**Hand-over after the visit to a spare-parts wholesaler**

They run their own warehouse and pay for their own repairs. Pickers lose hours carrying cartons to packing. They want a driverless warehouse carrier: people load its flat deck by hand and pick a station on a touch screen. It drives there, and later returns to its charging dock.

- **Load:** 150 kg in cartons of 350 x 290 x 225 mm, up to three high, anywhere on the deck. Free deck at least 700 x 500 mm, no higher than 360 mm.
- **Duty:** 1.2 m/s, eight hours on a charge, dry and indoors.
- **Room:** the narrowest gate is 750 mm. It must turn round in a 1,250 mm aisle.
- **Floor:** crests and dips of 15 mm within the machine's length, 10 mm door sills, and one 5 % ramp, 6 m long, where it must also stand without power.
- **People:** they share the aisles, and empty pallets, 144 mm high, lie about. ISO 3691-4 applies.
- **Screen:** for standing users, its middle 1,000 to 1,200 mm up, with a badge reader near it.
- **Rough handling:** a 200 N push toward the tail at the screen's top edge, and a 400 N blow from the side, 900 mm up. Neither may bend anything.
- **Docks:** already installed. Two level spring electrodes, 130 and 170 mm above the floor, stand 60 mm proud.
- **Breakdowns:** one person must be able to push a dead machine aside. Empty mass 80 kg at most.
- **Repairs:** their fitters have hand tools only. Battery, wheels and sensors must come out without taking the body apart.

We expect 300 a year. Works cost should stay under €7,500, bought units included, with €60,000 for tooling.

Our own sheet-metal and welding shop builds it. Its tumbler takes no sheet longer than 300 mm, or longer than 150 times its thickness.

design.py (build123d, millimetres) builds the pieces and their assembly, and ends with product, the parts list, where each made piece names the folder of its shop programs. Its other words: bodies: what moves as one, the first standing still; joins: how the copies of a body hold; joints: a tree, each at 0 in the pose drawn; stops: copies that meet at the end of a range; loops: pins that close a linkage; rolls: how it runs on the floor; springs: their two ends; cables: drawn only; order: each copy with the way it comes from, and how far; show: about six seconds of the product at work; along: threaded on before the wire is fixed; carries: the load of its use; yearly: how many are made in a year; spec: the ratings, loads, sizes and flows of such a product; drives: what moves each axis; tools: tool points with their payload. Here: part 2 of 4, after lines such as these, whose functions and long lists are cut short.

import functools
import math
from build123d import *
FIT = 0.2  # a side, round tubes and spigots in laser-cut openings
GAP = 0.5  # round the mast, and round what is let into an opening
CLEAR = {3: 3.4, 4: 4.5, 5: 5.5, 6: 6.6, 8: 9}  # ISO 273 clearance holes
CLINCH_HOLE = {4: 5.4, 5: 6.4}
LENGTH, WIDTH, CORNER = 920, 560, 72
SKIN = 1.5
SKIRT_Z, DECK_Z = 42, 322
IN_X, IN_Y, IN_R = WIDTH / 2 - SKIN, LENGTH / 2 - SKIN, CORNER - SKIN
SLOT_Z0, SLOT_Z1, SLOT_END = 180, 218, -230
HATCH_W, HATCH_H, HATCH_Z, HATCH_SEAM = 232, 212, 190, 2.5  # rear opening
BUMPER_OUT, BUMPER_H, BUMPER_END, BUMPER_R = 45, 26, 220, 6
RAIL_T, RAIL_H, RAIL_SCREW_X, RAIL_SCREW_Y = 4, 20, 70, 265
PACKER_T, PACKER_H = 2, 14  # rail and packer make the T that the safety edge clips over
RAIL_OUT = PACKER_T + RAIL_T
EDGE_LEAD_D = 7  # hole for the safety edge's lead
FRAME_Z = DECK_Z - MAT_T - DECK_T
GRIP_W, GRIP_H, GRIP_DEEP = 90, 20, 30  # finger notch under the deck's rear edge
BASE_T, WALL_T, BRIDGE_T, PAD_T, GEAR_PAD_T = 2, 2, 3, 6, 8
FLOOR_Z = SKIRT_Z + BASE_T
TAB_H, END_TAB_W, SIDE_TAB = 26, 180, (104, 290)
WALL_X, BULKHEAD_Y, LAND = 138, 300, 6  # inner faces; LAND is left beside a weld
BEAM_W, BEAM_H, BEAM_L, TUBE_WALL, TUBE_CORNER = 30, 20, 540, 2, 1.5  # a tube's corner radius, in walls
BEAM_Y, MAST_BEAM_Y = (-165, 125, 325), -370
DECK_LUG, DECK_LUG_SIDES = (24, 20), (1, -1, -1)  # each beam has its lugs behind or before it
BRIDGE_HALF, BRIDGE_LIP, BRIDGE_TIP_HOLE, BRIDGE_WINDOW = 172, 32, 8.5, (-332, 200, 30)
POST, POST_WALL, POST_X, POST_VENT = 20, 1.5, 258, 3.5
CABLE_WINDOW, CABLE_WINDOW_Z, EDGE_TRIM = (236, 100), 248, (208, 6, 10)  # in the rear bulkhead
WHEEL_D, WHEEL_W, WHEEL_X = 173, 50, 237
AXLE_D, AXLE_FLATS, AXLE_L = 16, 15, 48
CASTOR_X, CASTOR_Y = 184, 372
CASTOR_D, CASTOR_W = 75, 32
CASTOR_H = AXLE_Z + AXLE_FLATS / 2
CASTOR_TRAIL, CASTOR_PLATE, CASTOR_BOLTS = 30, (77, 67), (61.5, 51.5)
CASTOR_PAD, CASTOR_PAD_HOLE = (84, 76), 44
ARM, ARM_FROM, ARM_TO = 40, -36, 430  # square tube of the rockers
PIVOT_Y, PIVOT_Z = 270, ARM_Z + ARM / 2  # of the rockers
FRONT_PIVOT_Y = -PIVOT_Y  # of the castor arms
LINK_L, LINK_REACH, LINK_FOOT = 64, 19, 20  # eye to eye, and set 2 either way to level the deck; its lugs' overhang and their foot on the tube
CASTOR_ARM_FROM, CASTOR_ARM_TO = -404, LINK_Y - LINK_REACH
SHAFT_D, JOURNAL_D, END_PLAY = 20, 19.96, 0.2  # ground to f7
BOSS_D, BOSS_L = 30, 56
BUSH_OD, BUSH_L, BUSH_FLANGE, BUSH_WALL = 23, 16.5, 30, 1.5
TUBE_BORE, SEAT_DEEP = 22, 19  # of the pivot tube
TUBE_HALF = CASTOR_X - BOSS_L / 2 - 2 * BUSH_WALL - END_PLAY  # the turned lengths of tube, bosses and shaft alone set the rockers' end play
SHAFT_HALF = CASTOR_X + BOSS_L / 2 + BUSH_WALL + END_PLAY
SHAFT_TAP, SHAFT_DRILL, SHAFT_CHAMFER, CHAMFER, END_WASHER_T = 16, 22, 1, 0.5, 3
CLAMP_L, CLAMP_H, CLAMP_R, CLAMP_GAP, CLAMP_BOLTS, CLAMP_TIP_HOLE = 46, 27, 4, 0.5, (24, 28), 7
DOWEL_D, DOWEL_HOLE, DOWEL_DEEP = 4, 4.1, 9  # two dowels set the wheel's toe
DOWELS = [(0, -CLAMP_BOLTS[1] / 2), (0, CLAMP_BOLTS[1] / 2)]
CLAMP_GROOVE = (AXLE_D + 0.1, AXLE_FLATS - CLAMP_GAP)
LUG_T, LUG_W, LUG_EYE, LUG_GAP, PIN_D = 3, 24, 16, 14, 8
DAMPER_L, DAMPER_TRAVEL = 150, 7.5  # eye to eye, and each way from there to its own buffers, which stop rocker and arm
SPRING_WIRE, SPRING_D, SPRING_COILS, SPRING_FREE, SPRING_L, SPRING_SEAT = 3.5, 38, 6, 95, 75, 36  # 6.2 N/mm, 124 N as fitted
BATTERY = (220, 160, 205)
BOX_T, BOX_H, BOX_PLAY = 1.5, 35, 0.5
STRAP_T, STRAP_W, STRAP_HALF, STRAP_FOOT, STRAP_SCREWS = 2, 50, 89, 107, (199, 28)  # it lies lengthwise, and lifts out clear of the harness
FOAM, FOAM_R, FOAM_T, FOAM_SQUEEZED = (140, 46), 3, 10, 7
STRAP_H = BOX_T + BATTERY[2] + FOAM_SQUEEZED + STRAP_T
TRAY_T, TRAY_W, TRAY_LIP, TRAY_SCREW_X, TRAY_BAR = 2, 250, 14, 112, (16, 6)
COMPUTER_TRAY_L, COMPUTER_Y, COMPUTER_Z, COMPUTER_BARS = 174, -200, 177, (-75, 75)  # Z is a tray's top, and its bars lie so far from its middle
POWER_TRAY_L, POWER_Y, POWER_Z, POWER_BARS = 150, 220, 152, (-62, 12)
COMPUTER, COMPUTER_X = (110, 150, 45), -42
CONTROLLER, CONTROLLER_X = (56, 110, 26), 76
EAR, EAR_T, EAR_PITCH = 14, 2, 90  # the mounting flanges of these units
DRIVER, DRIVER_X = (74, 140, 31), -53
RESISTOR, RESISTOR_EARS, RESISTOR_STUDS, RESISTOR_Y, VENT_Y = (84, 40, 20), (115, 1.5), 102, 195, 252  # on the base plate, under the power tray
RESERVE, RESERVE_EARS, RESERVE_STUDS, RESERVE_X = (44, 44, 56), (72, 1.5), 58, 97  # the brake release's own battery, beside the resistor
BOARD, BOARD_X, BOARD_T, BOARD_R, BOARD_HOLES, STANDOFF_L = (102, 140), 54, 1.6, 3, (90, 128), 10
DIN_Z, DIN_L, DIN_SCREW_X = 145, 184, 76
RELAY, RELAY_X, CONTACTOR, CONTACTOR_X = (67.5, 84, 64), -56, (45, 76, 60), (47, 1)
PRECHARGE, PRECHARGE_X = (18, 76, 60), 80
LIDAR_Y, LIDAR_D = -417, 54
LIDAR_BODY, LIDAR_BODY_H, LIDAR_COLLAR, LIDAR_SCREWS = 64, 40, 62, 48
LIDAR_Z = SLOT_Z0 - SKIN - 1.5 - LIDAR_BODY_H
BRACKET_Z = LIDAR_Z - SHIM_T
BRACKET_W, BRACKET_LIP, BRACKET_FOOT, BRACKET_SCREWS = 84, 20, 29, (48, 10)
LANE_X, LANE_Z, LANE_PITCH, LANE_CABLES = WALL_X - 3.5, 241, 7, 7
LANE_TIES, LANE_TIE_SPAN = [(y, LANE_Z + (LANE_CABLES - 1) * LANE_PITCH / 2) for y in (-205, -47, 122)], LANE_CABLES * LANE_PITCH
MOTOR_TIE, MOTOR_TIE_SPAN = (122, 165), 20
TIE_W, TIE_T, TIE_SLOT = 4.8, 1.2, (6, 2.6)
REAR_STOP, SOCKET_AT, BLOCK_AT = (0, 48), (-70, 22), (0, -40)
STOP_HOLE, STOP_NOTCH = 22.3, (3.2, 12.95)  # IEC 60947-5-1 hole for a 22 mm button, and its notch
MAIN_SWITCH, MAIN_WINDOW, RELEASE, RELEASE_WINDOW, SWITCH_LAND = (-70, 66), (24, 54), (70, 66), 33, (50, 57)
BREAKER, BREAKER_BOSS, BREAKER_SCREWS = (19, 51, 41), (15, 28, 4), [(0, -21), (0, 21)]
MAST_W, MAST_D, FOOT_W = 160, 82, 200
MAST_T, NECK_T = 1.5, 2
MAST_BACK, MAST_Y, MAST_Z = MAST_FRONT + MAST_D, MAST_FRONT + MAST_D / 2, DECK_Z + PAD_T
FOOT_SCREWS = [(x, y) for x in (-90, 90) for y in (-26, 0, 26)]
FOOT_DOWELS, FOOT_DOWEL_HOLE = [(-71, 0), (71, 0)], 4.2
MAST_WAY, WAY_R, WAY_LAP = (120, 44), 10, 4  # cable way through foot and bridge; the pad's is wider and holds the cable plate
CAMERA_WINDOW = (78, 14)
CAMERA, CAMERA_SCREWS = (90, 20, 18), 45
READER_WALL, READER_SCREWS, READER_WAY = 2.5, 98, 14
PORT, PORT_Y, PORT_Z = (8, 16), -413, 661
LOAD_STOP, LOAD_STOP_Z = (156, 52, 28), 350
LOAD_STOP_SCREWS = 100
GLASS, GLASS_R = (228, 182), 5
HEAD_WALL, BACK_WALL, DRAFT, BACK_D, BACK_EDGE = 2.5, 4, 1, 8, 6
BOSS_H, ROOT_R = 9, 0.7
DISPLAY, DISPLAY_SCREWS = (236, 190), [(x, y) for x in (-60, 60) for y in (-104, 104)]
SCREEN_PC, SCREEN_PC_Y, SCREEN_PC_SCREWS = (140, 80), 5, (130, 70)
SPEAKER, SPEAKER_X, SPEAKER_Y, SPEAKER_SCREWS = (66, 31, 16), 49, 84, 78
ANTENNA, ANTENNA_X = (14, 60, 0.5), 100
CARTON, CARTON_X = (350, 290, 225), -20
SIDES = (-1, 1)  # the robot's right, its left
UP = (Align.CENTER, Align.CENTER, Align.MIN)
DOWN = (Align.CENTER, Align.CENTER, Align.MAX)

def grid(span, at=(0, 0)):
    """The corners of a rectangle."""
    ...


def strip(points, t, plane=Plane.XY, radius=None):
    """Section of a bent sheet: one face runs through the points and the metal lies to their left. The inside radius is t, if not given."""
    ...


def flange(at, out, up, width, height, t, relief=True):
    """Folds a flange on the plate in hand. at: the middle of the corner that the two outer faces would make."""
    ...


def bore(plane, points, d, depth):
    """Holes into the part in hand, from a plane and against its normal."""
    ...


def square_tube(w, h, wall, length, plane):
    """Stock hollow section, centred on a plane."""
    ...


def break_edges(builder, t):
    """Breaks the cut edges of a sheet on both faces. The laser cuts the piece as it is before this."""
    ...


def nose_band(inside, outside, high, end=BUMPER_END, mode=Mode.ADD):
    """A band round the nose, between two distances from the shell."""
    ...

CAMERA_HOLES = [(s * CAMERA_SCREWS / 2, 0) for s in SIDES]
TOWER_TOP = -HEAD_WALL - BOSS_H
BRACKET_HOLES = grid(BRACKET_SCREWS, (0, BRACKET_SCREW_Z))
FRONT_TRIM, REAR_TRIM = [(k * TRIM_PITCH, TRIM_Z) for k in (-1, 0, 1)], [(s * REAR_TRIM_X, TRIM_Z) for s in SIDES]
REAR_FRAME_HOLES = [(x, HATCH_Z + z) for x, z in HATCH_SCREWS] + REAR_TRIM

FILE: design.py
def make_rear_frame(brushed=True):
    low, wide, high = SKIRT_Z + TAB_H + 8, HATCH_W - 40, HATCH_H - 30
    face = Plane((0, WALL_T / 2, HATCH_Z), (-1, 0, 0), (0, 1, 0))  # behind the cover's middle
    with BuildPart() as plate:
        with BuildSketch(Plane.XZ):
            with Locations((0, (low + FRAME_Z) / 2)):
                RectangleRounded(2 * (WALL_X + WALL_T + LAND), FRAME_Z - low, 3)
            with Locations((0, HATCH_Z - SWITCH_LAND[1] / 2)):  # the opening leaves a land in each upper corner
                RectangleRounded(wide, high - SWITCH_LAND[1], 8, mode=Mode.SUBTRACT)
            with Locations((0, HATCH_Z)):
                RectangleRounded(wide - 2 * SWITCH_LAND[0], high, 8, mode=Mode.SUBTRACT)
            with Locations((0, FRAME_Z)):
                RectangleRounded(GRIP_W, 2 * GRIP_H, 3, mode=Mode.SUBTRACT)
        extrude(amount=WALL_T / 2, both=True)
        bore(Plane.XZ.offset(WALL_T / 2), REAR_FRAME_HOLES, CLINCH_HOLE[4], WALL_T)
        with BuildSketch(face):
            with Locations(MAIN_SWITCH):
                RectangleRounded(BREAKER_BOSS[0] + 2 * GAP, BREAKER_BOSS[1] + 2 * GAP, 1)
                with Locations(*BREAKER_SCREWS):
                    Circle(CLEAR[3] / 2)
            with Locations(RELEASE):
                Circle(STOP_HOLE / 2 + FIT)  # with room for the powder
                Rectangle(STOP_NOTCH[0] + 2 * FIT, STOP_NOTCH[1] + FIT, align=(Align.CENTER, Align.MIN))
        extrude(amount=-WALL_T, mode=Mode.SUBTRACT)
        if brushed:
            break_edges(plate, WALL_T)
    return plate.part


def make_grip_cup():
    """Closes the finger notch from inside. The origin is on its underside, at the rear frame."""
    w, high, corner = GRIP_W + 2 * SKIN, GRIP_H + SKIN - GAP, 4 * SKIN
    with BuildPart() as cup:
        Box(w, GRIP_DEEP, SKIN, align=(Align.CENTER, Align.MAX, Align.MIN))
        with Locations((0, -GRIP_DEEP, 0)), GridLocations(w, 0, 2, 1):  # open corners
            Box(2 * corner, 2 * corner, SKIN, align=UP, mode=Mode.SUBTRACT)
        flange((0, -GRIP_DEEP, 0), (0, -1, 0), (0, 0, 1), w - 2 * corner, high, SKIN, relief=False)
        for s in SIDES:
            flange((s * w / 2, (corner - GRIP_DEEP) / 2, 0), (s, 0, 0), (0, 0, 1), GRIP_DEEP - corner, high, SKIN, relief=False)
    return cup.part


def make_mast_bridge():
    """Z = 0 is its top."""
    with BuildPart() as bridge:
        with BuildSketch():
            half = [(BRIDGE_HALF, -IN_Y), (BRIDGE_HALF, MAST_BEAM_Y), (WALL_X + WALL_T + LAND, LAND - BULKHEAD_Y - 1)]
            Polygon(*half, *[(-x, y) for x, y in half[::-1]], align=None)
            with Locations((0, MAST_Y)):
                RectangleRounded(*MAST_WAY, WAY_R, mode=Mode.SUBTRACT)
            with Locations((0, BRIDGE_WINDOW[0])):
                RectangleRounded(*BRIDGE_WINDOW[1:], 12, mode=Mode.SUBTRACT)
        extrude(amount=-BRIDGE_T)
        flange((0, -IN_Y, 0), (0, -1, 0), (0, 0, -1), 2 * BRIDGE_HALF, BRIDGE_LIP, BRIDGE_T, relief=False)
        bore(Plane.XZ.offset(IN_Y), [(x, z - FRAME_Z) for x, z in FRONT_TRIM], CLINCH_HOLE[4], BRIDGE_T)
        bore(Plane.XY, [(x, MAST_Y + y) for x, y in FOOT_SCREWS], BRIDGE_TIP_HOLE, BRIDGE_T)  # room for the mast screws' tips
    return bridge.part


def make_mast_pad():
    with BuildPart() as pad:
        with BuildSketch():
            RectangleRounded(FOOT_W - 2, MAST_D - 2 * (SKIN + 2 * GAP), 6)
            RectangleRounded(MAST_WAY[0] + 2 * WAY_LAP, MAST_WAY[1] + 2 * WAY_LAP, WAY_R + WAY_LAP, mode=Mode.SUBTRACT)
        extrude(amount=PAD_T)
        bore(Plane.XY.offset(PAD_T), FOOT_SCREWS, 6, PAD_T)  # M6
        bore(Plane.XY.offset(PAD_T), FOOT_DOWELS, DOWEL_D, PAD_T)  # H7
    return pad.part


def make_deck_beam():
    with BuildPart() as beam:
        square_tube(BEAM_W, BEAM_H, TUBE_WALL, BEAM_L, Plane.YZ)
    return beam.part


def make_mast_beam():
    """Carries the mast's rear edge from wall to wall."""
    with BuildPart() as beam:
        square_tube(BEAM_W, BEAM_H, TUBE_WALL, 2 * WALL_X, Plane.YZ)
        bore(Plane.XY.offset(TUBE_WALL - BEAM_H / 2), [(0, 0)], POST_VENT, TUBE_WALL)  # vent for welding
    return beam.part


def make_deck_lug():
    with BuildPart() as lug:
        Box(*DECK_LUG, PAD_T, align=DOWN)
        Hole(4 / 2)  # M4
    return lug.part


POST_L = FRAME_Z - BEAM_H - FLOOR_Z


def make_deck_post():
    with BuildPart() as post:
        square_tube(POST, POST, POST_WALL, POST_L, Plane.XY)
        bore(Plane.YZ.offset(POST / 2), [(0, 0)], POST_VENT, POST_WALL)  # vent for welding
    return post.part


TRAY_BAR_L = 2 * (WALL_X + WALL_T + LAND)


def make_tray_bar():
    with BuildPart() as bar:
        Box(TRAY_BAR_L, *TRAY_BAR)
        with GridLocations(2 * TRAY_SCREW_X, 0, 2, 1):
            Hole(5 / 2)  # M5
    return bar.part


def make_castor_pad():
    with BuildPart() as pad:
        with BuildSketch():
            RectangleRounded(*CASTOR_PAD, 8)
        extrude(amount=GEAR_PAD_T)
        bore(Plane.XY.offset(GEAR_PAD_T), grid(CASTOR_BOLTS), 8, GEAR_PAD_T)  # M8
        bore(Plane.XY.offset(GEAR_PAD_T), [(0, 0)], CASTOR_PAD_HOLE, GEAR_PAD_T)  # inside the castor's ball race
    return pad.part


def make_pivot_tube():
    """Runs through both walls, and is welded on their inner sides; its seats are then reamed in line."""
    with BuildPart() as tube:
        Cylinder(BOSS_D / 2, 2 * TUBE_HALF)
        Hole(TUBE_BORE / 2)
        for s in SIDES:
            bore(Plane((0, 0, s * TUBE_HALF), z_dir=(0, 0, s)), [(0, 0)], BUSH_OD, SEAT_DEEP)  # H7 seat of a bush
        ends = tube.edges().filter_by(GeomType.CIRCLE).group_by(Axis.Z)
        chamfer(ends[0] + ends[-1], CHAMFER)
    return tube.part


def make_damper_lug():
    with BuildPart() as lug:
        with BuildSketch():
            Rectangle(LUG_W, LUG_EYE, align=(Align.CENTER, Align.MAX))
            Circle(LUG_W / 2)
            Circle(PIN_D / 2 + 0.1, mode=Mode.SUBTRACT)
        extrude(amount=LUG_T / 2, both=True)
    return lug.part


def make_battery_box():
    w, l = (BATTERY[0] + 2 * (BOX_PLAY + BOX_T), BATTERY[1] + 2 * (BOX_PLAY + BOX_T))
    with BuildPart() as box:
        Box(w, l, BOX_T, align=UP)
        with GridLocations(w, l, 2, 2):  # open corners
            Box(8 * BOX_T, 8 * BOX_T, BOX_T, align=UP, mode=Mode.SUBTRACT)
        for s in SIDES:
            flange((s * w / 2, 0, 0), (s, 0, 0), (0, 0, 1), l - 8 * BOX_T, BOX_H, BOX_T, relief=False)
            flange((0, s * l / 2, 0), (0, s, 0), (0, 0, 1), w - 8 * BOX_T, BOX_H, BOX_T, relief=False)
        with BuildSketch():
            RectangleRounded(w - 60, l - 60, 15)
        extrude(amount=BOX_T, mode=Mode.SUBTRACT)
    return box.part


def make_battery_strap():
    half = [(STRAP_FOOT, STRAP_T), (STRAP_HALF, STRAP_T), (STRAP_HALF, STRAP_H)]
    with BuildPart() as strap:
        extrude(strip(half + [(-x, z) for x, z in half[::-1]], STRAP_T, Plane.XZ), amount=STRAP_W / 2, both=True)
        bore(Plane.XY.offset(STRAP_T), grid(STRAP_SCREWS), CLEAR[5], STRAP_T)
    return strap.part


def make_battery_pad():
    with BuildPart() as pad:
        with BuildSketch():
            RectangleRounded(*FOAM, FOAM_R)
        extrude(amount=FOAM_T)
    return pad.part


def ear_holes(size, x=0):
    return grid((size[0] + EAR, EAR_PITCH), (x, 0))


def tray_screws(bars):
    return [(s * TRAY_SCREW_X, y) for y in bars for s in SIDES]


def lipped_tray(length, bars):
    """A tray with two lips, which is screwed to two bars. Z = 0 is its top."""
    x, lip = TRAY_W / 2, TRAY_LIP - TRAY_T
    extrude(strip([(-x, lip), (-x, -TRAY_T), (x, -TRAY_T), (x, lip)], TRAY_T, Plane.XZ), amount=length / 2, both=True)
    bore(Plane.XY, tray_screws(bars), CLEAR[5], TRAY_T)


def make_computer_tray():
    with BuildPart() as tray:
        lipped_tray(COMPUTER_TRAY_L, COMPUTER_BARS)
        bore(Plane.XY, ear_holes(COMPUTER, COMPUTER_X) + ear_holes(CONTROLLER, CONTROLLER_X), CLINCH_HOLE[4], TRAY_T)
    return tray.part


def make_power_tray():
    with BuildPart() as tray:
        lipped_tray(POWER_TRAY_L, POWER_BARS)
        bore(Plane.XY, ear_holes(DRIVER, DRIVER_X), CLINCH_HOLE[4], TRAY_T)
        bore(Plane.XY, grid(BOARD_HOLES, (BOARD_X, 0)), 4.2, TRAY_T)  # M3 clinch standoffs
    return tray.part


def make_power_board():
    with BuildPart() as board:
        with BuildSketch():
            RectangleRounded(*BOARD, BOARD_R)
        extrude(amount=BOARD_T)
        bore(Plane.XY.offset(BOARD_T), grid(BOARD_HOLES), 3.2, BOARD_T)
    return board.part


def make_lidar_bracket():
    """The origin is on its top, under the lidar's axis."""
    back, front = -BULKHEAD_Y - WALL_T - LIDAR_Y, -LIDAR_BODY / 2
    with BuildPart() as bracket:
        with Locations((0, front, 0)):
            Box(BRACKET_W, back - front, TRAY_T, align=(Align.CENTER, Align.MIN, Align.MAX))
        with Locations((0, back, 0)), GridLocations(BRACKET_W, 0, 2, 1):  # open corners
            Box(8 * TRAY_T, 8 * TRAY_T, TRAY_T, align=DOWN, mode=Mode.SUBTRACT)
        flange((0, back, 0), (0, 1, 0), (0, 0, -1), BRACKET_W - 8 * TRAY_T, BRACKET_FOOT, TRAY_T, relief=False)
        for s in SIDES:
            flange((s * BRACKET_W / 2, (front + back) / 2 - 2 * TRAY_T, 0), (s, 0, 0), (0, 0, -1), back - front - 4 * TRAY_T, BRACKET_LIP, TRAY_T, relief=False)
        bore(Plane.XY, grid((LIDAR_SCREWS, LIDAR_SCREWS)), CLEAR[3], TRAY_T)
        bore(Plane.XZ.offset(TRAY_T - back), [(x, z - BRACKET_Z) for x, z in BRACKET_HOLES], CLEAR[4], TRAY_T)
    return bracket.part



def make_rocker_arm():
    """The origin is on the pivot."""
    with BuildPart() as arm:
        square_tube(ARM, ARM, TUBE_WALL, ARM_TO - ARM_FROM, Plane.ZX.offset((ARM_FROM + ARM_TO) / 2 - PIVOT_Y))
        bore(Plane.YZ.offset(ARM / 2), [(0, 0)], BOSS_D + FIT, ARM)
        bore(Plane.XY.offset(TUBE_WALL - ARM / 2), grid(CLAMP_BOLTS, (0, -PIVOT_Y)), CLAMP_TIP_HOLE, TUBE_WALL)  # room for the clamp screws' tips
    return arm.part


def make_castor_arm():
    """The origin is on the front pivot."""
    with BuildPart() as arm:
        square_tube(ARM, ARM, TUBE_WALL, CASTOR_ARM_TO - CASTOR_ARM_FROM, Plane.ZX.offset((CASTOR_ARM_FROM + CASTOR_ARM_TO) / 2 - FRONT_PIVOT_Y))
        bore(Plane.YZ.offset(ARM / 2), [(0, 0)], BOSS_D + FIT, ARM)
    return arm.part


def make_link_lug():
    """Seats on the corner of a tube's end, and is welded to both of the walls that it crosses. The origin is the eye, and X points along the tube."""
    near, toe, tip = (ARM - LINK_L) / 2, LINK_REACH + LINK_FOOT, 4
    with BuildPart() as lug:
        with BuildSketch():
            Polygon((0, LUG_W / 2), (tip, 0), (LINK_REACH - tip, near - ARM), (LINK_REACH, near - ARM), (LINK_REACH, near), (toe, near), (toe, near + tip),
                    (LUG_W / 2, LUG_W / 2), align=None)
            Circle(LUG_W / 2)
            Circle(PIN_D / 2 + 0.1, mode=Mode.SUBTRACT)
        extrude(amount=LUG_T / 2, both=True)
    return lug.part


def make_rocker_boss():
    with BuildPart() as boss:
        Cylinder(BOSS_D / 2, BOSS_L)
        Hole(BUSH_OD / 2)  # H7 seat of the bushes
        chamfer(boss.edges().filter_by(GeomType.CIRCLE), CHAMFER)
    return boss.part


def make_axle_pad():
    with BuildPart() as pad:
        with BuildSketch():
            RectangleRounded(AXLE_L, CLAMP_L, CLAMP_R)
        extrude(amount=GEAR_PAD_T)
        bore(Plane.XY.offset(GEAR_PAD_T), grid(CLAMP_BOLTS), 6, GEAR_PAD_T)  # M6
        bore(Plane.XY.offset(GEAR_PAD_T), DOWELS, DOWEL_D, GEAR_PAD_T)  # H7
    return pad.part


def make_axle_clamp():
    """Squeezes the motor axle's two flats against the axle pad. At 4 N m on its screws it holds 100 N m."""
    with BuildPart() as clamp:
        with BuildSketch():
            RectangleRounded(AXLE_L, CLAMP_L, CLAMP_R)
        extrude(amount=CLAMP_H)
        with Locations((0, 0, CLAMP_H)):
            Box(2 * AXLE_L, *CLAMP_GROOVE, align=DOWN, mode=Mode.SUBTRACT)
        chamfer(clamp.edges().filter_by(Axis.X).group_by(Axis.Z)[-1].sort_by(Axis.Y)[1:3], CHAMFER)  # lead-in
        bore(Plane.XY.offset(CLAMP_H), grid(CLAMP_BOLTS), CLEAR[6], CLAMP_H)
        bore(Plane.XY.offset(CLAMP_H), DOWELS, DOWEL_HOLE, DOWEL_DEEP)
    return clamp.part


def make_pivot_shaft():
    with BuildPart() as shaft:
        Cylinder(JOURNAL_D / 2, 2 * SHAFT_HALF)
        chamfer(shaft.edges().filter_by(GeomType.CIRCLE), SHAFT_CHAMFER)
        for s in SIDES:
            end = Plane((0, 0, s * SHAFT_HALF), z_dir=(0, 0, s))
            bore(end, [(0, 0)], 8, SHAFT_TAP)  # M8
            bore(end, [(0, 0)], 6.8, SHAFT_DRILL)
    return shaft.part


def make_damper_spring():
    with BuildPart() as spring:
        Cylinder(SPRING_D / 2, SPRING_L, align=UP)
        Hole(SPRING_D / 2 - SPRING_WIRE)
    return spring.part


def make_end_washer():
    with BuildPart() as washer:
        Cylinder(BUSH_FLANGE / 2, END_WASHER_T, align=UP)
        Hole(CLEAR[8] / 2)
    return washer.part


# ---------------------------------------------------------------- bought units

# Hub motor: Z runs outward along the axle, from the tyre's middle.
HUB_HALF, RIM_D, STATOR_D, STATOR_W, STATOR_TEETH, POLES = 27, 138, 120, 26, 27, 30
AIR_GAP, MAGNET_T, BACK_IRON = 0.6, 2, 3.5
HUB_BEARING, HUB_BEARING_AT, AXLE_BORE = (20, 42, 12), 19, 11  # 6004
HUB_CAP, BRAKE_D, BRAKE_BORE, BRAKE_Z, BRAKE_H, DISC_Z, DISC_T, DISC_GAP = 36, 94, 56, 15, 17, 28, 2.6, 0.2
AXLE_SHOULDER = CASTOR_X + AXLE_L / 2 - WHEEL_X


def make_motor_axle():
    with BuildPart() as axle:
        with Locations((0, 0, AXLE_SHOULDER)):
            Cylinder(AXLE_D / 2, AXLE_L, align=DOWN)
            Box(2 * AXLE_D, AXLE_FLATS, AXLE_L, align=DOWN, mode=Mode.INTERSECT)
            Cylinder(HUB_BEARING[0] / 2, HUB_BEARING_AT + HUB_BEARING[2] / 2 - 1 - AXLE_SHOULDER, align=UP)
        Cylinder(HUB_BEARING[0] / 2 + 2, 2 * HUB_BEARING_AT - HUB_BEARING[2])
        Cylinder(AXLE_BORE / 2, 2 * AXLE_L, align=DOWN, mode=Mode.SUBTRACT)  # the leads come out here
    return axle.part


def make_motor_stator():
    with BuildPart() as stator:
        with BuildSketch():
            Circle(STATOR_D / 2)
            with PolarLocations(STATOR_D / 2, STATOR_TEETH):
                Rectangle(34, 4, mode=Mode.SUBTRACT)
            Circle(STATOR_D / 2 - 24, mode=Mode.SUBTRACT)
        extrude(amount=STATOR_W / 2, both=True)
        Cylinder(STATOR_D / 2 - 24, 6)  # spider
        Hole(HUB_BEARING[0] / 2 + 2)
    return stator.part


def make_motor_encoder():
    with BuildPart() as encoder:
        with Locations((0, 0, -3)):
            Cylinder(30, 5, align=DOWN)
        Hole(HUB_BEARING[0] / 2 + 6)
    return encoder.part


def make_motor_brake():
    """Coil, springs, armature and end plate, on the stator's spider. Drawn released."""
    with BuildPart() as brake:
        with Locations((0, 0, 3)):
            Cylinder(STATOR_D / 2 - 25, BRAKE_Z, align=UP)
        with Locations((0, 0, BRAKE_Z)):
            Cylinder(BRAKE_D / 2, BRAKE_H, align=UP)
        with Locations((0, 0, DISC_Z)):
            Cylinder(BRAKE_D / 2 - 3, DISC_T + 2 * DISC_GAP, mode=Mode.SUBTRACT)
        Hole(BRAKE_BORE / 2)
    return brake.part


def make_brake_disc():
    """Splined to the hub's bearing boss."""
    with BuildPart() as disc:
        with Locations((0, 0, DISC_Z)):
            Cylinder(BRAKE_D / 2 - 4, DISC_T)
        Hole(HUB_BEARING[1] / 2 + 5)
    return disc.part


def make_motor_magnets():
    inside = STATOR_D / 2 + AIR_GAP
    with BuildPart() as magnets:
        with BuildSketch():
            Circle(inside + MAGNET_T + BACK_IRON)
            Circle(inside, mode=Mode.SUBTRACT)
            with PolarLocations(inside, POLES):
                Rectangle(2 * MAGNET_T, 1.5, mode=Mode.SUBTRACT)
        extrude(amount=STATOR_W / 2, both=True)
    return magnets.part


def make_motor_hub():
    room = STATOR_D / 2 + AIR_GAP + MAGNET_T + BACK_IRON
    seat, near, far = HUB_BEARING[1] / 2, HUB_BEARING_AT - HUB_BEARING[2] / 2, HUB_BEARING_AT + HUB_BEARING[2] / 2
    cap, roof = BRAKE_D / 2 + 2, HUB_CAP - 3
    with BuildPart() as hub:
        with BuildSketch(Plane.XZ):
            Polygon((0, HUB_CAP), (cap + 1, HUB_CAP), (cap + 3, roof), (cap + 4, 22), (RIM_D / 2, 22), (RIM_D / 2, -22), (40, -22), (30, -HUB_HALF),
                    (10.5, -HUB_HALF), (10.5, -far), (seat, -far), (seat, -near), (seat + 5, -near), (seat + 9, -18), (room, -18), (room, 18), (cap, 18),
                    (cap, roof), (seat + 5, roof), (seat + 5, near), (seat, near), (seat, far), (0, far), align=None)
        revolve(axis=Axis.Z)
    return hub.part


def make_motor_bearing():
    with BuildPart() as bearing:
        Cylinder(HUB_BEARING[1] / 2, HUB_BEARING[2])
        Hole(HUB_BEARING[0] / 2 + 0.03)
    return bearing.part


def make_drive_tyre():
    with BuildPart() as tyre:
        Cylinder(WHEEL_D / 2, WHEEL_W)
        fillet(tyre.edges().filter_by(GeomType.CIRCLE), 10)
        Hole(RIM_D / 2)
    return tyre.part


# Swivel castor: the plate's top is Z = 0, and the wheel trails at -Y.
CASTOR_T, CASTOR_RACE, CASTOR_RACE_H, CASTOR_AXLE = 2.5, 50, 9, 8
CASTOR_HUB = CASTOR_W + 4
CASTOR_WHEEL_AT = Location((0, -CASTOR_TRAIL, CASTOR_D / 2 - CASTOR_H), (0, 90, 0))


def make_castor_plate():
    crown = 2 * CASTOR_T + CASTOR_RACE_H
    with BuildPart() as plate:
        with BuildSketch():
            RectangleRounded(*CASTOR_PLATE, 6)
        extrude(amount=-CASTOR_T)
        bore(Plane.XY, grid(CASTOR_BOLTS), 8.4, CASTOR_T)
        with Locations((0, 0, -CASTOR_T)):
            Cone(23, 18, 0.45 * CASTOR_RACE_H, align=DOWN)  # upper ball race
        Cylinder(5, crown + 0.2, align=DOWN)  # king pin, riveted under the fork
        with Locations((0, 0, -crown - 0.2)):
            Cone(5, 7.5, 2.4, align=DOWN)
    return plate.part


def make_castor_fork():
    top, wide = -CASTOR_T - CASTOR_RACE_H, CASTOR_HUB + 2 * CASTOR_T
    with BuildPart() as fork:
        extrude(strip([(wide / 2, -CASTOR_H), (wide / 2, top), (-wide / 2, top), (-wide / 2, -CASTOR_H)], CASTOR_T, Plane.XZ), amount=CASTOR_D, both=True)
        with BuildSketch(Plane.YZ):
            axle = CASTOR_WHEEL_AT.position
            Polygon((-CASTOR_RACE / 2, top), (axle.Y - 10, axle.Z + 2), (axle.Y + 8, axle.Z - 6), (CASTOR_RACE / 2, top - CASTOR_RACE_H),
                    (CASTOR_RACE / 2, top), align=None)
            with Locations((axle.Y, axle.Z)):
                Circle(10.5)
        extrude(amount=wide, both=True, mode=Mode.INTERSECT)
        with Locations((0, 0, top)):
            Cone(CASTOR_RACE / 2, 23, CASTOR_RACE_H / 2, align=UP)  # lower ball race
            Cylinder(5.1, 2 * CASTOR_RACE_H, mode=Mode.SUBTRACT)
        with Locations(CASTOR_WHEEL_AT):
            Cylinder(CASTOR_AXLE / 2, wide)
        for s in SIDES:  # the axle's rivet heads
            with Locations(CASTOR_WHEEL_AT * Rot(90 - 90 * s, 0, 0) * Pos(0, 0, wide / 2)):
                Cone(7, 5, 2, align=UP)
    return fork.part


def make_castor_wheel():
    with BuildPart() as wheel:
        Cylinder(CASTOR_D / 2, CASTOR_W)
        fillet(wheel.edges().filter_by(GeomType.CIRCLE), 4)
        with Locations((0, 0, -CASTOR_W / 2), (0, 0, CASTOR_W / 2)):
            Cylinder(0.35 * CASTOR_D, CASTOR_W / 2, mode=Mode.SUBTRACT)
        Cylinder(9, CASTOR_HUB - 0.4)
        Hole(CASTOR_AXLE / 2 + 0.1)
    return wheel.part


# Spring damper: Z runs from the rod's eye to the body's eye, and X along the pins.
DAMPER_D, DAMPER_ROD, DAMPER_EYE, DAMPER_MOUTH, DAMPER_PISTON, PISTON_H = 28, 10, 20, 58, 90, 8
DAMPER_SHOULDER, DAMPER_THREAD, SEAT_D, RING_H = DAMPER_L - 26, 40, 42, 8


def damper_eye(z):
    with Locations(Location((0, 0, z), (0, 90, 0))):
        Cylinder(DAMPER_EYE / 2, LUG_GAP - 0.4)
        Cylinder(PIN_D / 2 + 0.05, LUG_GAP, mode=Mode.SUBTRACT)

def make_damper_body():
    with BuildPart() as body:
        with Locations((0, 0, DAMPER_MOUTH)):
            Cylinder(DAMPER_D / 2, DAMPER_SHOULDER - DAMPER_MOUTH, align=UP)
            chamfer(body.edges().filter_by(GeomType.CIRCLE), 2)
            Cylinder(DAMPER_ROD / 2 + 1, DAMPER_L - DAMPER_MOUTH, align=UP)
            Cylinder(DAMPER_ROD / 2 + 0.05, DAMPER_PISTON - DAMPER_MOUTH, align=UP, mode=Mode.SUBTRACT)
        with Locations((0, 0, DAMPER_PISTON)):
            Cylinder(DAMPER_D / 2 - 2, PISTON_H + 2 * DAMPER_TRAVEL, mode=Mode.SUBTRACT)
        damper_eye(DAMPER_L)
    return body.part


def make_damper_rod():
    with BuildPart() as rod:
        Cylinder(DAMPER_ROD / 2, DAMPER_PISTON, align=UP)
        with Locations((0, 0, DAMPER_PISTON)):
            Cylinder(DAMPER_D / 2 - 2.05, PISTON_H)
        with Locations((0, 0, SPRING_SEAT)):  # the spring's seat and its pilot
            Cylinder(SEAT_D / 2, 4, align=DOWN)
            Cylinder(SPRING_D / 2 - SPRING_WIRE - 0.5, 4, align=UP)
        damper_eye(0)
    return rod.part


def make_preload_ring():
    with BuildPart() as ring:
        Cylinder(SEAT_D / 2, RING_H, align=UP)
        with PolarLocations(SEAT_D / 2, 6):  # for a hook spanner
            Cylinder(2, RING_H, align=UP, mode=Mode.SUBTRACT)
        Hole(DAMPER_D / 2)
    return ring.part


# Rod ends M8: the origin is the ball's centre, X runs along the pin, and the shank points to -Z.
BALL_D, BALL_W, ROD_EYE_W, ROD_THREAD = 15.88, 12, 9, 8
MALE_EYE, MALE_L, MALE_THREAD = 24, 42, 25
FEMALE_EYE, FEMALE_L, FEMALE_THREAD, FEMALE_NECK, FEMALE_HEX = 22, 36, 16, 12.5, (14, 5)


def rod_eye(d):
    Cylinder(d / 2, ROD_EYE_W, rotation=(0, 90, 0))
    Sphere(BALL_D / 2 + 0.03, mode=Mode.SUBTRACT)


def make_male_rod_end():
    with BuildPart() as end:
        with Locations((0, 0, -MALE_L)):
            Cylinder(ROD_THREAD / 2, MALE_L - BALL_D / 2 - 2, align=UP)
        chamfer(end.edges().sort_by(Axis.Z)[0], 0.8)
        rod_eye(MALE_EYE)
    return end.part


def make_female_rod_end():
    with BuildPart() as end:
        with BuildSketch(Plane.XY.offset(-FEMALE_L)):
            RegularPolygon(FEMALE_HEX[0] / 2, 6, major_radius=False, rotation=90)
        extrude(amount=FEMALE_HEX[1])
        with Locations((0, 0, -FEMALE_L)):
            Cylinder(FEMALE_NECK / 2, FEMALE_L - BALL_D / 2 - 1, align=UP)
            Cylinder(ROD_THREAD / 2, FEMALE_THREAD, align=UP, mode=Mode.SUBTRACT)
        rod_eye(FEMALE_EYE)
    return end.part


def make_rod_end_ball():
    with BuildPart() as ball:
        Sphere(BALL_D / 2, rotation=(0, 90, 0))
        Box(BALL_W, 2 * BALL_D, 2 * BALL_D, mode=Mode.INTERSECT)
        Cylinder(PIN_D / 2 + 0.02, BALL_W, rotation=(0, 90, 0), mode=Mode.SUBTRACT)
    return ball.part


def make_bush():
    with BuildPart() as bush:
        Cylinder(BUSH_OD / 2, BUSH_L - BUSH_WALL, align=DOWN)
        chamfer(bush.edges().sort_by(Axis.Z)[0], 0.4)
        Cylinder(BUSH_FLANGE / 2, BUSH_WALL, align=UP)
        Hole(SHAFT_D / 2 + 0.015)
    return bush.part


EDGE_SLEEVE_END = IN_Y - BASE_T - 2


def make_safety_edge():
    with BuildPart() as edge:
        nose_band(0, BUMPER_OUT, BUMPER_H)
        fillet(edge.edges().filter_by(GeomType.CIRCLE).group_by(SortBy.RADIUS)[-1], BUMPER_R)  # runs on along the straights
        nose_band(PACKER_T, RAIL_OUT, RAIL_H, mode=Mode.SUBTRACT)
        nose_band(0, PACKER_T, PACKER_H, mode=Mode.SUBTRACT)
        nose_band(RAIL_OUT + 3, BUMPER_OUT - 4, BUMPER_H - 8, BUMPER_END + 5, Mode.SUBTRACT)  # switch chamber
        with BuildSketch(Plane.XZ.offset(EDGE_SLEEVE_END)), Locations((RAIL_SCREW_X / 2, 0)):  # the lead's sleeve lines its hole
            Circle(EDGE_LEAD_D / 2 - GAP)
        extrude(amount=LENGTH / 2 + RAIL_OUT - EDGE_SLEEVE_END)
    return edge.part


def make_load_stop():
    with BuildPart() as stop:
        with BuildSketch():
            RectangleRounded(*LOAD_STOP[:2], 8)
        extrude(amount=LOAD_STOP[2])
        fillet(stop.edges().group_by(Axis.Z)[-1], 6)
        with Locations((0, 0, LOAD_STOP[2])), GridLocations(LOAD_STOP_SCREWS, 0, 2, 1):
            CounterBoreHole(CLEAR[5] / 2, 6.5, LOAD_STOP[2] - 6)
    return stop.part


# The battery's sockets are on its rear face: X, and the height over its underside.
POWER_SOCKET, POLE_PITCH, DATA_SOCKET, BATTERY_SOCKET_OUT, HANDLE_X = (76, 155), 14, (-36, 160), 10, 66


def make_battery():
    with BuildPart() as battery:
        with BuildSketch():
            RectangleRounded(*BATTERY[:2], 8)
        extrude(amount=BATTERY[2])
        chamfer(battery.edges().group_by(Axis.Z)[0] + battery.edges().group_by(Axis.Z)[-1], 2)
        with Locations((0, 0, BATTERY[2])), GridLocations(2 * HANDLE_X, 0, 2, 1):  # sunk handles
            Box(60, 100, 32, align=DOWN, mode=Mode.SUBTRACT)
            Box(14, 100, 10, align=DOWN)
        with BuildSketch(Plane.XZ.offset(-BATTERY[1] / 2)):
            with Locations(POWER_SOCKET):
                RectangleRounded(2 * POLE_PITCH + 8, 16, 2)
            with Locations(DATA_SOCKET):
                Circle(6)
        extrude(amount=-BATTERY_SOCKET_OUT)
    return battery.part


def make_brake_resistor():
    with BuildPart() as resistor:
        Box(*RESISTOR, align=UP)
        chamfer(resistor.edges().group_by(Axis.Z)[-1].filter_by(Axis.X), 2)
        Box(RESISTOR_EARS[0], RESISTOR[1], RESISTOR_EARS[1], align=UP)
        with GridLocations(RESISTOR_STUDS, 0, 2, 1):
            Hole(CLEAR[5] / 2)
    return resistor.part


def make_reserve_battery():
    with BuildPart() as reserve:
        Box(*RESERVE, align=UP)
        Box(RESERVE_EARS[0], RESERVE[1], RESERVE_EARS[1], align=UP)
        with GridLocations(RESERVE_STUDS, 0, 2, 1):
            Hole(CLEAR[5] / 2)
    return reserve.part


SOCKET_H = 6
COMPUTER_PORTS = {name: (42, -57 + 19 * k) for k, name in enumerate(("camera", "head", "reader", "service", "lidar", "controller", "power"))}
CONTROLLER_PORTS = {"computer": (0, -35), "power": (0, 0), "driver": (0, 35)}
DRIVER_PORTS = {**{f"{side} {port}": (x, -58 + 18 * k) for side, x in (("right", -26), ("left", -4)) for k, port in enumerate(("phases", "encoder", "speed"))},
                "battery": (22, -58), "can": (22, -40), "logic": (22, -22),
                **{port: (17 * (k - 1.5), 52) for k, port in enumerate(("resistor", "stop", "plus", "minus"))}}


def cased_unit(size, ports, fins):
    """A metal case with two mounting flanges, cooling grooves at the places fins, and keyed sockets on its top."""
    with BuildPart() as unit:
        with BuildSketch():
            RectangleRounded(*size[:2], 4)
        extrude(amount=size[2])
        with BuildSketch():
            RectangleRounded(size[0] + 2 * EAR, EAR_PITCH + EAR, 3)
        extrude(amount=EAR_T)
        bore(Plane.XY.offset(EAR_T), ear_holes(size), CLEAR[4], EAR_T)
        for x, y, length in fins:
            with Locations((x, y, size[2])):
                Box(4, length, 8, align=DOWN, mode=Mode.SUBTRACT)
        with Locations(*[(x, y, size[2]) for x, y in ports.values()]):
            Box(14, 11, SOCKET_H, align=UP)
    return unit.part


def make_computer():
    return cased_unit(COMPUTER, COMPUTER_PORTS, [(x, 0, COMPUTER[1]) for x in range(-46, 30, 8)])


def make_controller():
    return cased_unit(CONTROLLER, CONTROLLER_PORTS, [])


def make_driver():
    return cased_unit(DRIVER, DRIVER_PORTS, [(x, 15, 48) for x in range(-28, 30, 8)])


DIN_W, DIN_H, DIN_T = 35, 7.5, 1  # EN 60715 top-hat rail
TERMINAL_PITCH, TIERS = 11, (20, 36)  # a tier's distance from the wall


def make_din_rail():
    with BuildPart() as rail:
        extrude(strip([(-DIN_W / 2, DIN_H - DIN_T), (-13.5, DIN_H - DIN_T), (-13.5, 0), (13.5, 0), (13.5, DIN_H - DIN_T), (DIN_W / 2, DIN_H - DIN_T)], DIN_T,
                      Plane.YZ, 0.5), amount=DIN_L / 2, both=True)
        bore(Plane.XY.offset(DIN_T), [(s * DIN_SCREW_X, 0) for s in SIDES], CLEAR[4], DIN_T)
    return rail.part


def rail_unit(size):
    """A case whose foot clips over the rail's two lips. Z = 0 is the wall behind the rail."""
    with BuildPart() as unit:
        with Locations((0, 0, 3)):
            Box(size[0], size[1], size[2] - 12, align=UP)
            Box(size[0], 45, size[2], align=UP)
        Box(size[0], DIN_W - 1.2, DIN_H, align=UP, mode=Mode.SUBTRACT)
        with Locations((0, 0, DIN_H)):
            Box(size[0], DIN_W, DIN_T, align=DOWN, mode=Mode.SUBTRACT)
        with Locations((0, 0, size[2] - 9)), GridLocations(TERMINAL_PITCH, size[1] - 16, int(size[0] // TERMINAL_PITCH), 2):  # terminal screws
            Cylinder(2.5, 4, align=DOWN, mode=Mode.SUBTRACT)
    return unit.part


def make_safety_relay():
    return rail_unit(RELAY)


def make_contactor():
    return rail_unit(CONTACTOR)


def make_precharge_resistor():
    return rail_unit(PRECHARGE)


# Panel breaker: Z = 0 is the panel's back. Its toggle is drawn up, which is on.
TOGGLE, TOGGLE_Z, TOGGLE_THROW, BREAKER_STUDS, STUD_L = (7, 4, 16), -2, 50, [(0, -13), (0, 13)], 11


def make_breaker():
    with BuildPart() as breaker:
        Box(*BREAKER, align=DOWN)
        Box(*BREAKER_BOSS, align=UP)
        with Locations((0, 0, BREAKER_BOSS[2])):
            Box(TOGGLE[0] + 0.4, 14, 12, align=DOWN, mode=Mode.SUBTRACT)
        with Locations((0, 0, TOGGLE_Z)):
            Cylinder(1.5, BREAKER_BOSS[0], rotation=(0, 90, 0))
        bore(Plane.XY, BREAKER_SCREWS, 3, 6)  # M3
        with Locations(Plane.XY.offset(-BREAKER[2])), Locations(*BREAKER_STUDS):  # terminals, each in its insulating boot
            Cylinder(6, STUD_L, align=DOWN)
    return breaker.part


def make_breaker_toggle():
    with BuildPart() as toggle:
        with Locations(Location((0, 0, TOGGLE_Z), (-TOGGLE_THROW / 2, 0, 0))):
            Box(*TOGGLE, align=UP)
            Cylinder(5, TOGGLE[0], rotation=(0, 90, 0))
            Cylinder(1.55, TOGGLE[0], rotation=(0, 90, 0), mode=Mode.SUBTRACT)
    return toggle.part


def make_edge_trim():
    """Z = 0 is the edge that it grips."""
    long, wide, high = EDGE_TRIM
    with BuildPart() as trim:
        with Locations((0, 0, (wide - WALL_T) / 2)):
            Box(long, wide, high, align=DOWN)
        fillet(trim.edges().group_by(Axis.Z)[-1].filter_by(Axis.X), 2)
        Box(long, WALL_T, high, align=DOWN, mode=Mode.SUBTRACT)
    return trim.part


LIDAR_PORTS, LIDAR_PORT_Z = {name: 15 * (k - 1.5) for k, name in enumerate(("select", "field", "network", "supply"))}, 14


def make_lidar():
    with BuildPart() as lidar:
        with BuildSketch():
            RectangleRounded(LIDAR_BODY, LIDAR_BODY, 6)
        extrude(amount=LIDAR_BODY_H)
        Cylinder(LIDAR_COLLAR / 2, SLOT_Z0 - LIDAR_Z + 4, align=UP)
        with Locations((0, 0, SLOT_Z0 - LIDAR_Z + 4)):  # the window, inside which the mirror turns
            Cone(LIDAR_D / 2 - 1.5, LIDAR_D / 2 + 1, SLOT_Z1 - SLOT_Z0 - 6, align=UP)
        fillet(lidar.edges().group_by(Axis.Z)[-1], 2)
        bore(Plane.XY.reverse(), grid((LIDAR_SCREWS, LIDAR_SCREWS)), 3, 8)
        with Locations(*[(x, LIDAR_BODY / 2, LIDAR_PORT_Z) for x in LIDAR_PORTS.values()]):
            Cylinder(6, 2 * SOCKET_H, rotation=(90, 0, 0))
    return lidar.part


def make_camera():
    """Z = 0 is the chin's inner face."""
    with BuildPart() as camera:
        with BuildSketch():
            RectangleRounded(*CAMERA[:2], 5)
        extrude(amount=-CAMERA[2])
        with BuildSketch():
            SlotOverall(CAMERA_WINDOW[0] - 1, CAMERA_WINDOW[1] - 1)
        extrude(amount=MAST_T)
        bore(Plane.XY.offset(MAST_T), [(x, 0) for x in (-28, -8, 12, 28)], 8, 1)  # lenses and projector
        bore(Plane.XY.offset(6 - CAMERA[2]), CAMERA_HOLES, 3, 6)  # M3
    return camera.part


READER_MODULE, READER_MODULE_Y = (42, 64, 5), 4


def make_reader_module():
    with BuildPart() as module:
        Box(*READER_MODULE[:2], 1.6, align=DOWN)
        Box(24, 30, READER_MODULE[2], align=DOWN)
    return module.part


def make_led():
    with BuildPart() as led:
        Cylinder(2.5, 8.6, align=UP)
        fillet(led.edges().sort_by(Axis.Z)[-1], 2.4)
        Cylinder(2.9, 1, align=UP)
        Box(3, 0.5, 4, align=DOWN)
    return led.part


PORT_DEEP = 18


def make_service_port():
    """Z = 0 is the wall's inner face."""
    with BuildPart() as port:
        with BuildSketch():
            RectangleRounded(*PORT, 1)
        extrude(amount=MAST_T)
        Box(PORT[0] + 10, PORT[1] + 10, 2, align=DOWN)
        Box(*PORT, PORT_DEEP, align=DOWN)
        with Locations((0, 0, MAST_T)):
            Box(5.1, 12.5, 9, align=DOWN, mode=Mode.SUBTRACT)  # USB type A
    return port.part


def make_display_glass():
    with BuildPart() as glass:
        with BuildSketch():
            RectangleRounded(*GLASS, GLASS_R)
        extrude(amount=-HEAD_WALL)
    return glass.part


DISPLAY_BACK = TOWER_TOP - 1.5


def make_display_panel():
    with BuildPart() as panel:
        with BuildSketch(Plane.XY.offset(-HEAD_WALL)):
            RectangleRounded(*DISPLAY, 3)
        extrude(amount=DISPLAY_BACK + HEAD_WALL)
        with BuildSketch(Plane.XY.offset(DISPLAY_BACK)):  # ears
            with Locations(*DISPLAY_SCREWS):
                RectangleRounded(14, 24, 3)
        extrude(amount=TOWER_TOP - DISPLAY_BACK)
        bore(Plane.XY.offset(TOWER_TOP), DISPLAY_SCREWS, 3.2, TOWER_TOP - DISPLAY_BACK)
    return panel.part


SCREEN_PC_TOP, SCREEN_PORT_X = 14, 22


def make_screen_computer():
    with BuildPart() as board:
        Box(*SCREEN_PC, BOARD_T, align=UP)
        bore(Plane.XY.offset(BOARD_T), grid(SCREEN_PC_SCREWS), 3.2, BOARD_T)
        with Locations((-20, 8, 0)):  # heat sink
            Box(44, 40, 10, align=UP)
        with Locations(*[(s * SCREEN_PORT_X, 9 - SCREEN_PC[1] / 2, 0) for s in SIDES]):  # supply and network sockets
            Box(16, 18, SCREEN_PC_TOP, align=UP)
        with Locations(*[(s * SPEAKER_X, SCREEN_PC[1] / 2 - 3, 0) for s in SIDES], (30, 8, 0)):  # speaker and display sockets
            Box(10, 6, 7, align=UP)
    return board.part


def make_speaker():
    """Z = 0 is under its ears; the sound goes to -Z."""
    with BuildPart() as speaker:
        with BuildSketch(Plane.XY.offset(1 - BOSS_H)):
            RectangleRounded(*SPEAKER[:2], 5)
        extrude(amount=SPEAKER[2])
        with BuildSketch():
            SlotOverall(SPEAKER_SCREWS + 8, 8)
        extrude(amount=1.5)
        bore(Plane.XY.offset(1.5), [(s * SPEAKER_SCREWS / 2, 0) for s in SIDES], 3.2, 1.5)
        with BuildSketch(Plane.XY.offset(1 - BOSS_H)):  # cone
            SlotOverall(SPEAKER[0] - 10, SPEAKER[1] - 8)
        extrude(amount=1.5, mode=Mode.SUBTRACT)
    return speaker.part


def make_antenna():
    with BuildPart() as antenna:
        Box(*ANTENNA, align=UP)
    return antenna.part


def make_carton():
    with BuildPart() as carton:
        Box(*CARTON, align=UP)
        chamfer(carton.edges(), 2)
        with Locations((0, 0, 4)):
            Box(*[side - 8 for side in CARTON], align=UP, mode=Mode.SUBTRACT)
        with Locations((0, 0, CARTON[2])):  # where the flaps meet
            Box(CARTON[0], 2, 1, align=DOWN, mode=Mode.SUBTRACT)
    return carton.part


def make_grommet():
    """Z = 0 is the wall's outer face."""
    with BuildPart() as grommet:
        with Locations((0, 0, 1), (0, 0, -MAST_T - 1)):
            Cylinder(READER_WAY / 2 + 2, 2)
        Cylinder(READER_WAY / 2, MAST_T, align=DOWN)
        Hole(READER_WAY / 2 - 4)
    return grommet.part


def cable_tie(span):
    """Drawn closed round an inner wall and its cables. Z = 0 is the wall's outer face, and X runs from slot to slot."""
    deep = WALL_T + 2 * (WALL_X - LANE_X)
    with BuildPart() as tie:
        with BuildSketch(Plane.XZ), Locations((0, -deep / 2)):
            RectangleRounded(span + 2 * TIE_T, deep + 2 * TIE_T, TIE_T + 0.3)
            RectangleRounded(span, deep, 0.3, mode=Mode.SUBTRACT)
        extrude(amount=TIE_W / 2, both=True)
        with Locations((span / 2 - 4, 0, -deep)):  # head
            Box(7, TIE_W + 3, 5, align=DOWN)
    return tie.part


def make_lane_tie():
    return cable_tie(LANE_TIE_SPAN)


def make_motor_lead_tie():
    return cable_tie(MOTOR_TIE_SPAN)


# 22 mm stop button with two opening contacts: Z = 0 is the panel's front.
ESTOP_D, ESTOP_COLLAR, ESTOP_COLLAR_H, ESTOP_HEAD, ESTOP_HEAD_H, ESTOP_RISE, ESTOP_TRAVEL = 22, 29.5, 11, 40, 19, 39, 5
ESTOP_THREAD, ESTOP_NUT_H, ESTOP_DEEP, ESTOP_BLOCK = 13, 6, 47, (10, 38)


def make_estop_body():
    with BuildPart() as body:
        Cylinder(ESTOP_COLLAR / 2, ESTOP_COLLAR_H, align=UP)
        fillet(body.edges().group_by(Axis.Z)[-1], 1.2)
        Cylinder(ESTOP_D / 2, ESTOP_THREAD, align=DOWN)
        bore(Plane.XY.offset(ESTOP_COLLAR_H), [(0, 0)], 18.3, ESTOP_TRAVEL + 1)
    return body.part


def make_estop_head():
    with BuildPart() as head:
        with Locations((0, 0, ESTOP_RISE)):
            Cylinder(ESTOP_HEAD / 2, ESTOP_HEAD_H, align=DOWN)
        fillet(head.edges().group_by(Axis.Z)[-1], ESTOP_HEAD_H / 2)
        fillet(head.edges().group_by(Axis.Z)[0], 1.5)
        with Locations((0, 0, ESTOP_COLLAR_H - 1)):
            Cylinder(9, ESTOP_RISE - ESTOP_COLLAR_H - 2, align=UP)
    return head.part


def make_estop_nut():
    with BuildPart() as nut:
        Cylinder(14.5, ESTOP_NUT_H, align=DOWN)
        with PolarLocations(14.5, 12):
            Cylinder(1.5, ESTOP_NUT_H, align=DOWN, mode=Mode.SUBTRACT)
        Hole(ESTOP_D / 2)
    return nut.part


def make_estop_contacts():
    with BuildPart() as contacts:
        with BuildSketch(Plane.XY.offset(-ESTOP_THREAD)):
            RectangleRounded(ESTOP_COLLAR, ESTOP_COLLAR, 2)
        extrude(amount=-6)
        with Locations((0, 0, -ESTOP_DEEP)), GridLocations(ESTOP_BLOCK[0], 0, 2, 1):
            Box(ESTOP_BLOCK[0] - 0.3, ESTOP_BLOCK[1], ESTOP_DEEP - ESTOP_THREAD - 6, align=UP)
        with Locations((0, 0, -ESTOP_DEEP)), GridLocations(ESTOP_BLOCK[0], ESTOP_BLOCK[1] - 10, 2, 2):  # terminal screws
            Cylinder(3, 2, align=UP, mode=Mode.SUBTRACT)
    return contacts.part


# 22 mm selector switch with a closing and an opening contact: Z = 0 is the panel's front.
SELECTOR_BEZEL, SELECTOR_RIM, SELECTOR_FACE, SELECTOR_TALL, SELECTOR_TURN = 30, 9, 23, 25, 90
SELECTOR_THREAD, SELECTOR_DEEP, SELECTOR_BLOCK, SELECTOR_BLOCK_PITCH = 16, 45, (9.8, 40, 25), 20


def make_selector_head():
    with BuildPart() as head:
        Cylinder(SELECTOR_BEZEL / 2, SELECTOR_RIM, align=UP)
        chamfer(head.edges().group_by(Axis.Z)[-1], 1.5)
        Cylinder(ESTOP_D / 2, SELECTOR_THREAD, align=DOWN)
        Box(3, 12.7, 1.6, align=(Align.CENTER, Align.MIN, Align.MAX))  # lies in the hole's notch
        bore(Plane.XY.offset(SELECTOR_RIM), [(0, 0)], SELECTOR_FACE + 0.3, SELECTOR_RIM - 2)
    return head.part


def make_selector_handle():
    with BuildPart() as handle:
        with Locations((0, 0, 2)):
            Cylinder(SELECTOR_FACE / 2, SELECTOR_RIM - 1.5, align=UP)
        with BuildSketch(Plane.XY.offset(SELECTOR_RIM + 0.3)):
            RectangleRounded(8, 27, 3.5, rotation=SELECTOR_TURN / 2)
        extrude(amount=SELECTOR_TALL - SELECTOR_RIM - 0.3, taper=3)
        fillet(handle.edges().group_by(Axis.Z)[-1], 0.8)
    return handle.part


def make_selector_contacts():
    with BuildPart() as contacts:
        with Locations((0, 0, SELECTOR_BLOCK[2] - SELECTOR_DEEP)):  # the carrier clamps on the barrel
            Box(30, 34, 8, align=UP)
        bore(Plane.XY, [(0, 0)], ESTOP_D + 0.1, SELECTOR_THREAD)
        with Locations((0, 0, -SELECTOR_DEEP)), GridLocations(SELECTOR_BLOCK_PITCH, 0, 2, 1):
            Box(*SELECTOR_BLOCK, align=UP)
            with GridLocations(0, SELECTOR_BLOCK[1] - 10, 1, 2):  # terminal screws
                Cylinder(3, 2, align=UP, mode=Mode.SUBTRACT)
    return contacts.part


# 22 mm stainless push button: Z = 0 is the panel's front.
PUSH_D, PUSH_HEAD, PUSH_HEAD_H, PUSH_CAP, PUSH_TRAVEL, PUSH_THREAD, PUSH_DEEP, PUSH_TAB = 22, 25, 2.2, 17, 3, 16, 30, 7


def make_button_body():
    with BuildPart() as body:
        Cylinder(PUSH_HEAD / 2, PUSH_HEAD_H, align=UP)
        chamfer(body.edges().sort_by(Axis.Z)[-1], 0.8)
        Cylinder(PUSH_D / 2, PUSH_THREAD, align=DOWN)
        Cylinder(PUSH_D / 2 - 1, PUSH_DEEP, align=DOWN)
        with Locations((0, 0, -PUSH_DEEP)), Locations((-5.5, 0), (0, 0), (5.5, 0), (0, -5.5), (0, 5.5)):
            Box(0.5, 2.8, PUSH_TAB, align=DOWN)
        bore(Plane.XY.offset(PUSH_HEAD_H), [(0, 0)], 19.4, 0.25)  # light ring
        bore(Plane.XY.offset(PUSH_HEAD_H), [(0, 0)], PUSH_CAP + 0.2, 2.5 + PUSH_TRAVEL)
    return body.part


def make_button_cap():
    with BuildPart() as cap:
        with Locations((0, 0, PUSH_HEAD_H - 2.5)):
            Cylinder(PUSH_CAP / 2, 2.8, align=UP)
        fillet(cap.edges().sort_by(Axis.Z)[-1], 0.25)
    return cap.part


# GX16 charging socket: Z = 0 is the panel's back.
GX_D, GX_FRONT, GX_BACK, GX_CUP = 16, 11.5, 7.5, 4.5


def make_charge_socket():
    with BuildPart() as socket:
        Cylinder(GX_D / 2, GX_FRONT, align=UP)
        Cylinder(GX_D / 2, GX_BACK, align=DOWN)
        Cylinder(9.5, 2.5, align=DOWN)
        bore(Plane.XY.offset(GX_FRONT), [(0, 0)], 13.2, GX_FRONT - 1)
        with Locations((0, 0, -GX_BACK - GX_CUP)), PolarLocations(3.8, 3, 90):
            Cylinder(1, GX_CUP + GX_BACK + GX_FRONT - 2, align=UP)
    return socket.part


TAG_RING, TAG_T, TAG_BEND, TAG_TAIL, TAG_W = 7, 0.3, 5.5, 8.5, 3.5


def make_solder_tag():
    with BuildPart() as tag:
        Cylinder(TAG_RING / 2, TAG_T, align=UP)
        Box(TAG_BEND, TAG_W, TAG_T, align=(Align.MIN, Align.CENTER, Align.MIN))
        Hole(4.3 / 2)
        with Locations((TAG_BEND, 0, 0)):
            Box(TAG_T, TAG_W, TAG_TAIL, align=UP)
        bore(Plane.YZ.offset(TAG_BEND + TAG_T), [(0, TAG_TAIL - TAG_W / 2)], 1.6, 2 * TAG_T)
    return tag.part


# ---------------------------------------------------------------- fasteners

def hex_socket(across, top, depth):
    with BuildSketch(Plane.XY.offset(top)) as hexagon:
        RegularPolygon(across / 2, 6, major_radius=False)
    extrude(hexagon.sketch, amount=-depth, mode=Mode.SUBTRACT)


def make_button_screw(d, length):
    """ISO 7380."""
    head, high, key = {3: (5.7, 1.65, 2), 4: (7.6, 2.2, 2.5), 5: (9.5, 2.75, 3), 6: (10.5, 3.3, 4), 8: (14, 4.4, 5)}[d]
    with BuildPart() as screw:
        with BuildSketch(Plane.XZ):
            with BuildLine():
                Polyline((0.22 * head, high), (0, high), (0, -length), (0.4 * d, -length), (d / 2, 0.1 * d - length), (d / 2, 0), (head / 2, 0),
                         (head / 2, 0.15 * high))
                RadiusArc((0.22 * head, high), (head / 2, 0.15 * high), 0.6 * head)
            make_face()
        revolve(axis=Axis.Z)
        hex_socket(key, high, 0.6 * high)
    return screw.part


def make_cap_screw(d, length):
    """ISO 4762."""
    head, key = {6: (10, 5), 8: (13, 6)}[d]
    with BuildPart() as screw:
        Cylinder(head / 2, d, align=UP)
        Cylinder(d / 2, length, align=DOWN)
        ends = screw.edges().filter_by(GeomType.CIRCLE).group_by(Axis.Z)
        chamfer(ends[0] + ends[-1], 0.5)
        hex_socket(key, d, 0.55 * d)
    return screw.part


def make_dowel(d, length):
    """ISO 2338."""
    with BuildPart() as dowel:
        Cylinder(d / 2, length, align=UP)
        chamfer(dowel.edges().filter_by(GeomType.CIRCLE), 0.1 * d)
    return dowel.part


def make_countersunk_screw(d, length):
    """ISO 10642."""
    with BuildPart() as screw:
        Cone(d / 2, 1.12 * d, 0.62 * d, align=DOWN)
        Cylinder(d / 2, length, align=DOWN)
        hex_socket(0.625 * d, 0, 0.4 * d)
    return screw.part


def make_tapping_screw(d, length):
    with BuildPart() as screw:
        Cylinder(0.95 * d, 2.4, align=UP)
        fillet(screw.edges().sort_by(Axis.Z)[-1], 1)
        Cylinder(d / 2, length - 0.8 * d, align=DOWN)
        with Locations((0, 0, 0.8 * d - length)):
            Cone(0.3, d / 2, 0.8 * d, align=DOWN)
        with Locations((0, 0, 2.4)), PolarLocations(0, 2, angular_range=180):
            Box(d, 0.6, 1.4, align=DOWN, mode=Mode.SUBTRACT)
    return screw.part


PIN_L, PIN_THREAD = LUG_GAP + 2 * LUG_T, 11


def make_shoulder_screw():
    """ISO 7379: Z = 0 is the shoulder's end."""
    with BuildPart() as screw:
        Cylinder(PIN_D / 2, PIN_L, align=UP)
        with Locations((0, 0, PIN_L)):
            Cylinder(6.5, 5.5, align=UP)
        Cylinder(3, PIN_THREAD, align=DOWN)
        hex_socket(4, PIN_L + 5.5, 3.3)
    return screw.part


def make_nut(d, across, high):
    with BuildPart() as nut:
        with BuildSketch():
            RegularPolygon(across / 2, 6, major_radius=False)
            Circle(d / 2, mode=Mode.SUBTRACT)
        extrude(amount=high)
    return nut.part


def make_lock_nut(d):
    """ISO 7040."""
    across, high, whole = {5: (8, 4.7, 6.2), 6: (10, 5.2, 7)}[d]
    with BuildPart() as nut:
        add(make_nut(d, across, high))
        Cylinder(0.45 * across, whole, align=UP)  # holds the nylon ring
        Hole(d / 2)
    return nut.part


def make_ring(bore_d, outside, z0, z1):
    """A washer, standoff or threaded insert."""
    with BuildPart() as ring:
        with BuildSketch(Plane.XY.offset(z0)):
            Circle(outside / 2)
            Circle(bore_d / 2, mode=Mode.SUBTRACT)
        extrude(amount=z1 - z0)
    return ring.part


def make_clinch_nut(d):
    with BuildPart() as nut:
        Cylinder({4: 7.9, 5: 8.7}[d] / 2, 2, align=UP)
        Cylinder(CLINCH_HOLE[d] / 2, 0.9, align=DOWN)
        Hole(d / 2)
    return nut.part


def make_clinch_stud(d, length):
    with BuildPart() as stud:
        Cylinder(d / 2, length, align=UP)
        chamfer(stud.edges().sort_by(Axis.Z)[-1], 0.35)
    return stud.part


# ---------------------------------------------------------------- places

def facing(at, z, x=None):
    """A place at a point, with its Z along a direction."""
    return Plane(at, x_dir=x, z_dir=z).location


def spread(place, points, z=0, flip=False):
    """Places at points of a place's XY plane, at the level z, turned over if flip."""
    return [place * Location((x, y, z), (180 * flip, 0, 0)) for x, y in points]


def under(places, grip):
    """Places for the nuts of screws, so far under their heads."""
    return [place * Location((0, 0, -grip), (180, 0, 0)) for place in places]


HERE = Location()
FRONT, REAR = facing((0, 0, 0), (0, -1, 0), (1, 0, 0)), facing((0, 0, 0), (0, 1, 0), (-1, 0, 0))
COVER_AT = REAR * Pos(0, HATCH_Z, LENGTH / 2)
BLOCK_PLACE = COVER_AT * Pos(*BLOCK_AT)
DIN_AT = REAR * Pos(0, DIN_Z, BULKHEAD_Y + WALL_T)
RELAY_AT, PRECHARGE_AT, *CONTACTORS = (DIN_AT * Pos(-x, 0) for x in (RELAY_X, PRECHARGE_X, *CONTACTOR_X))
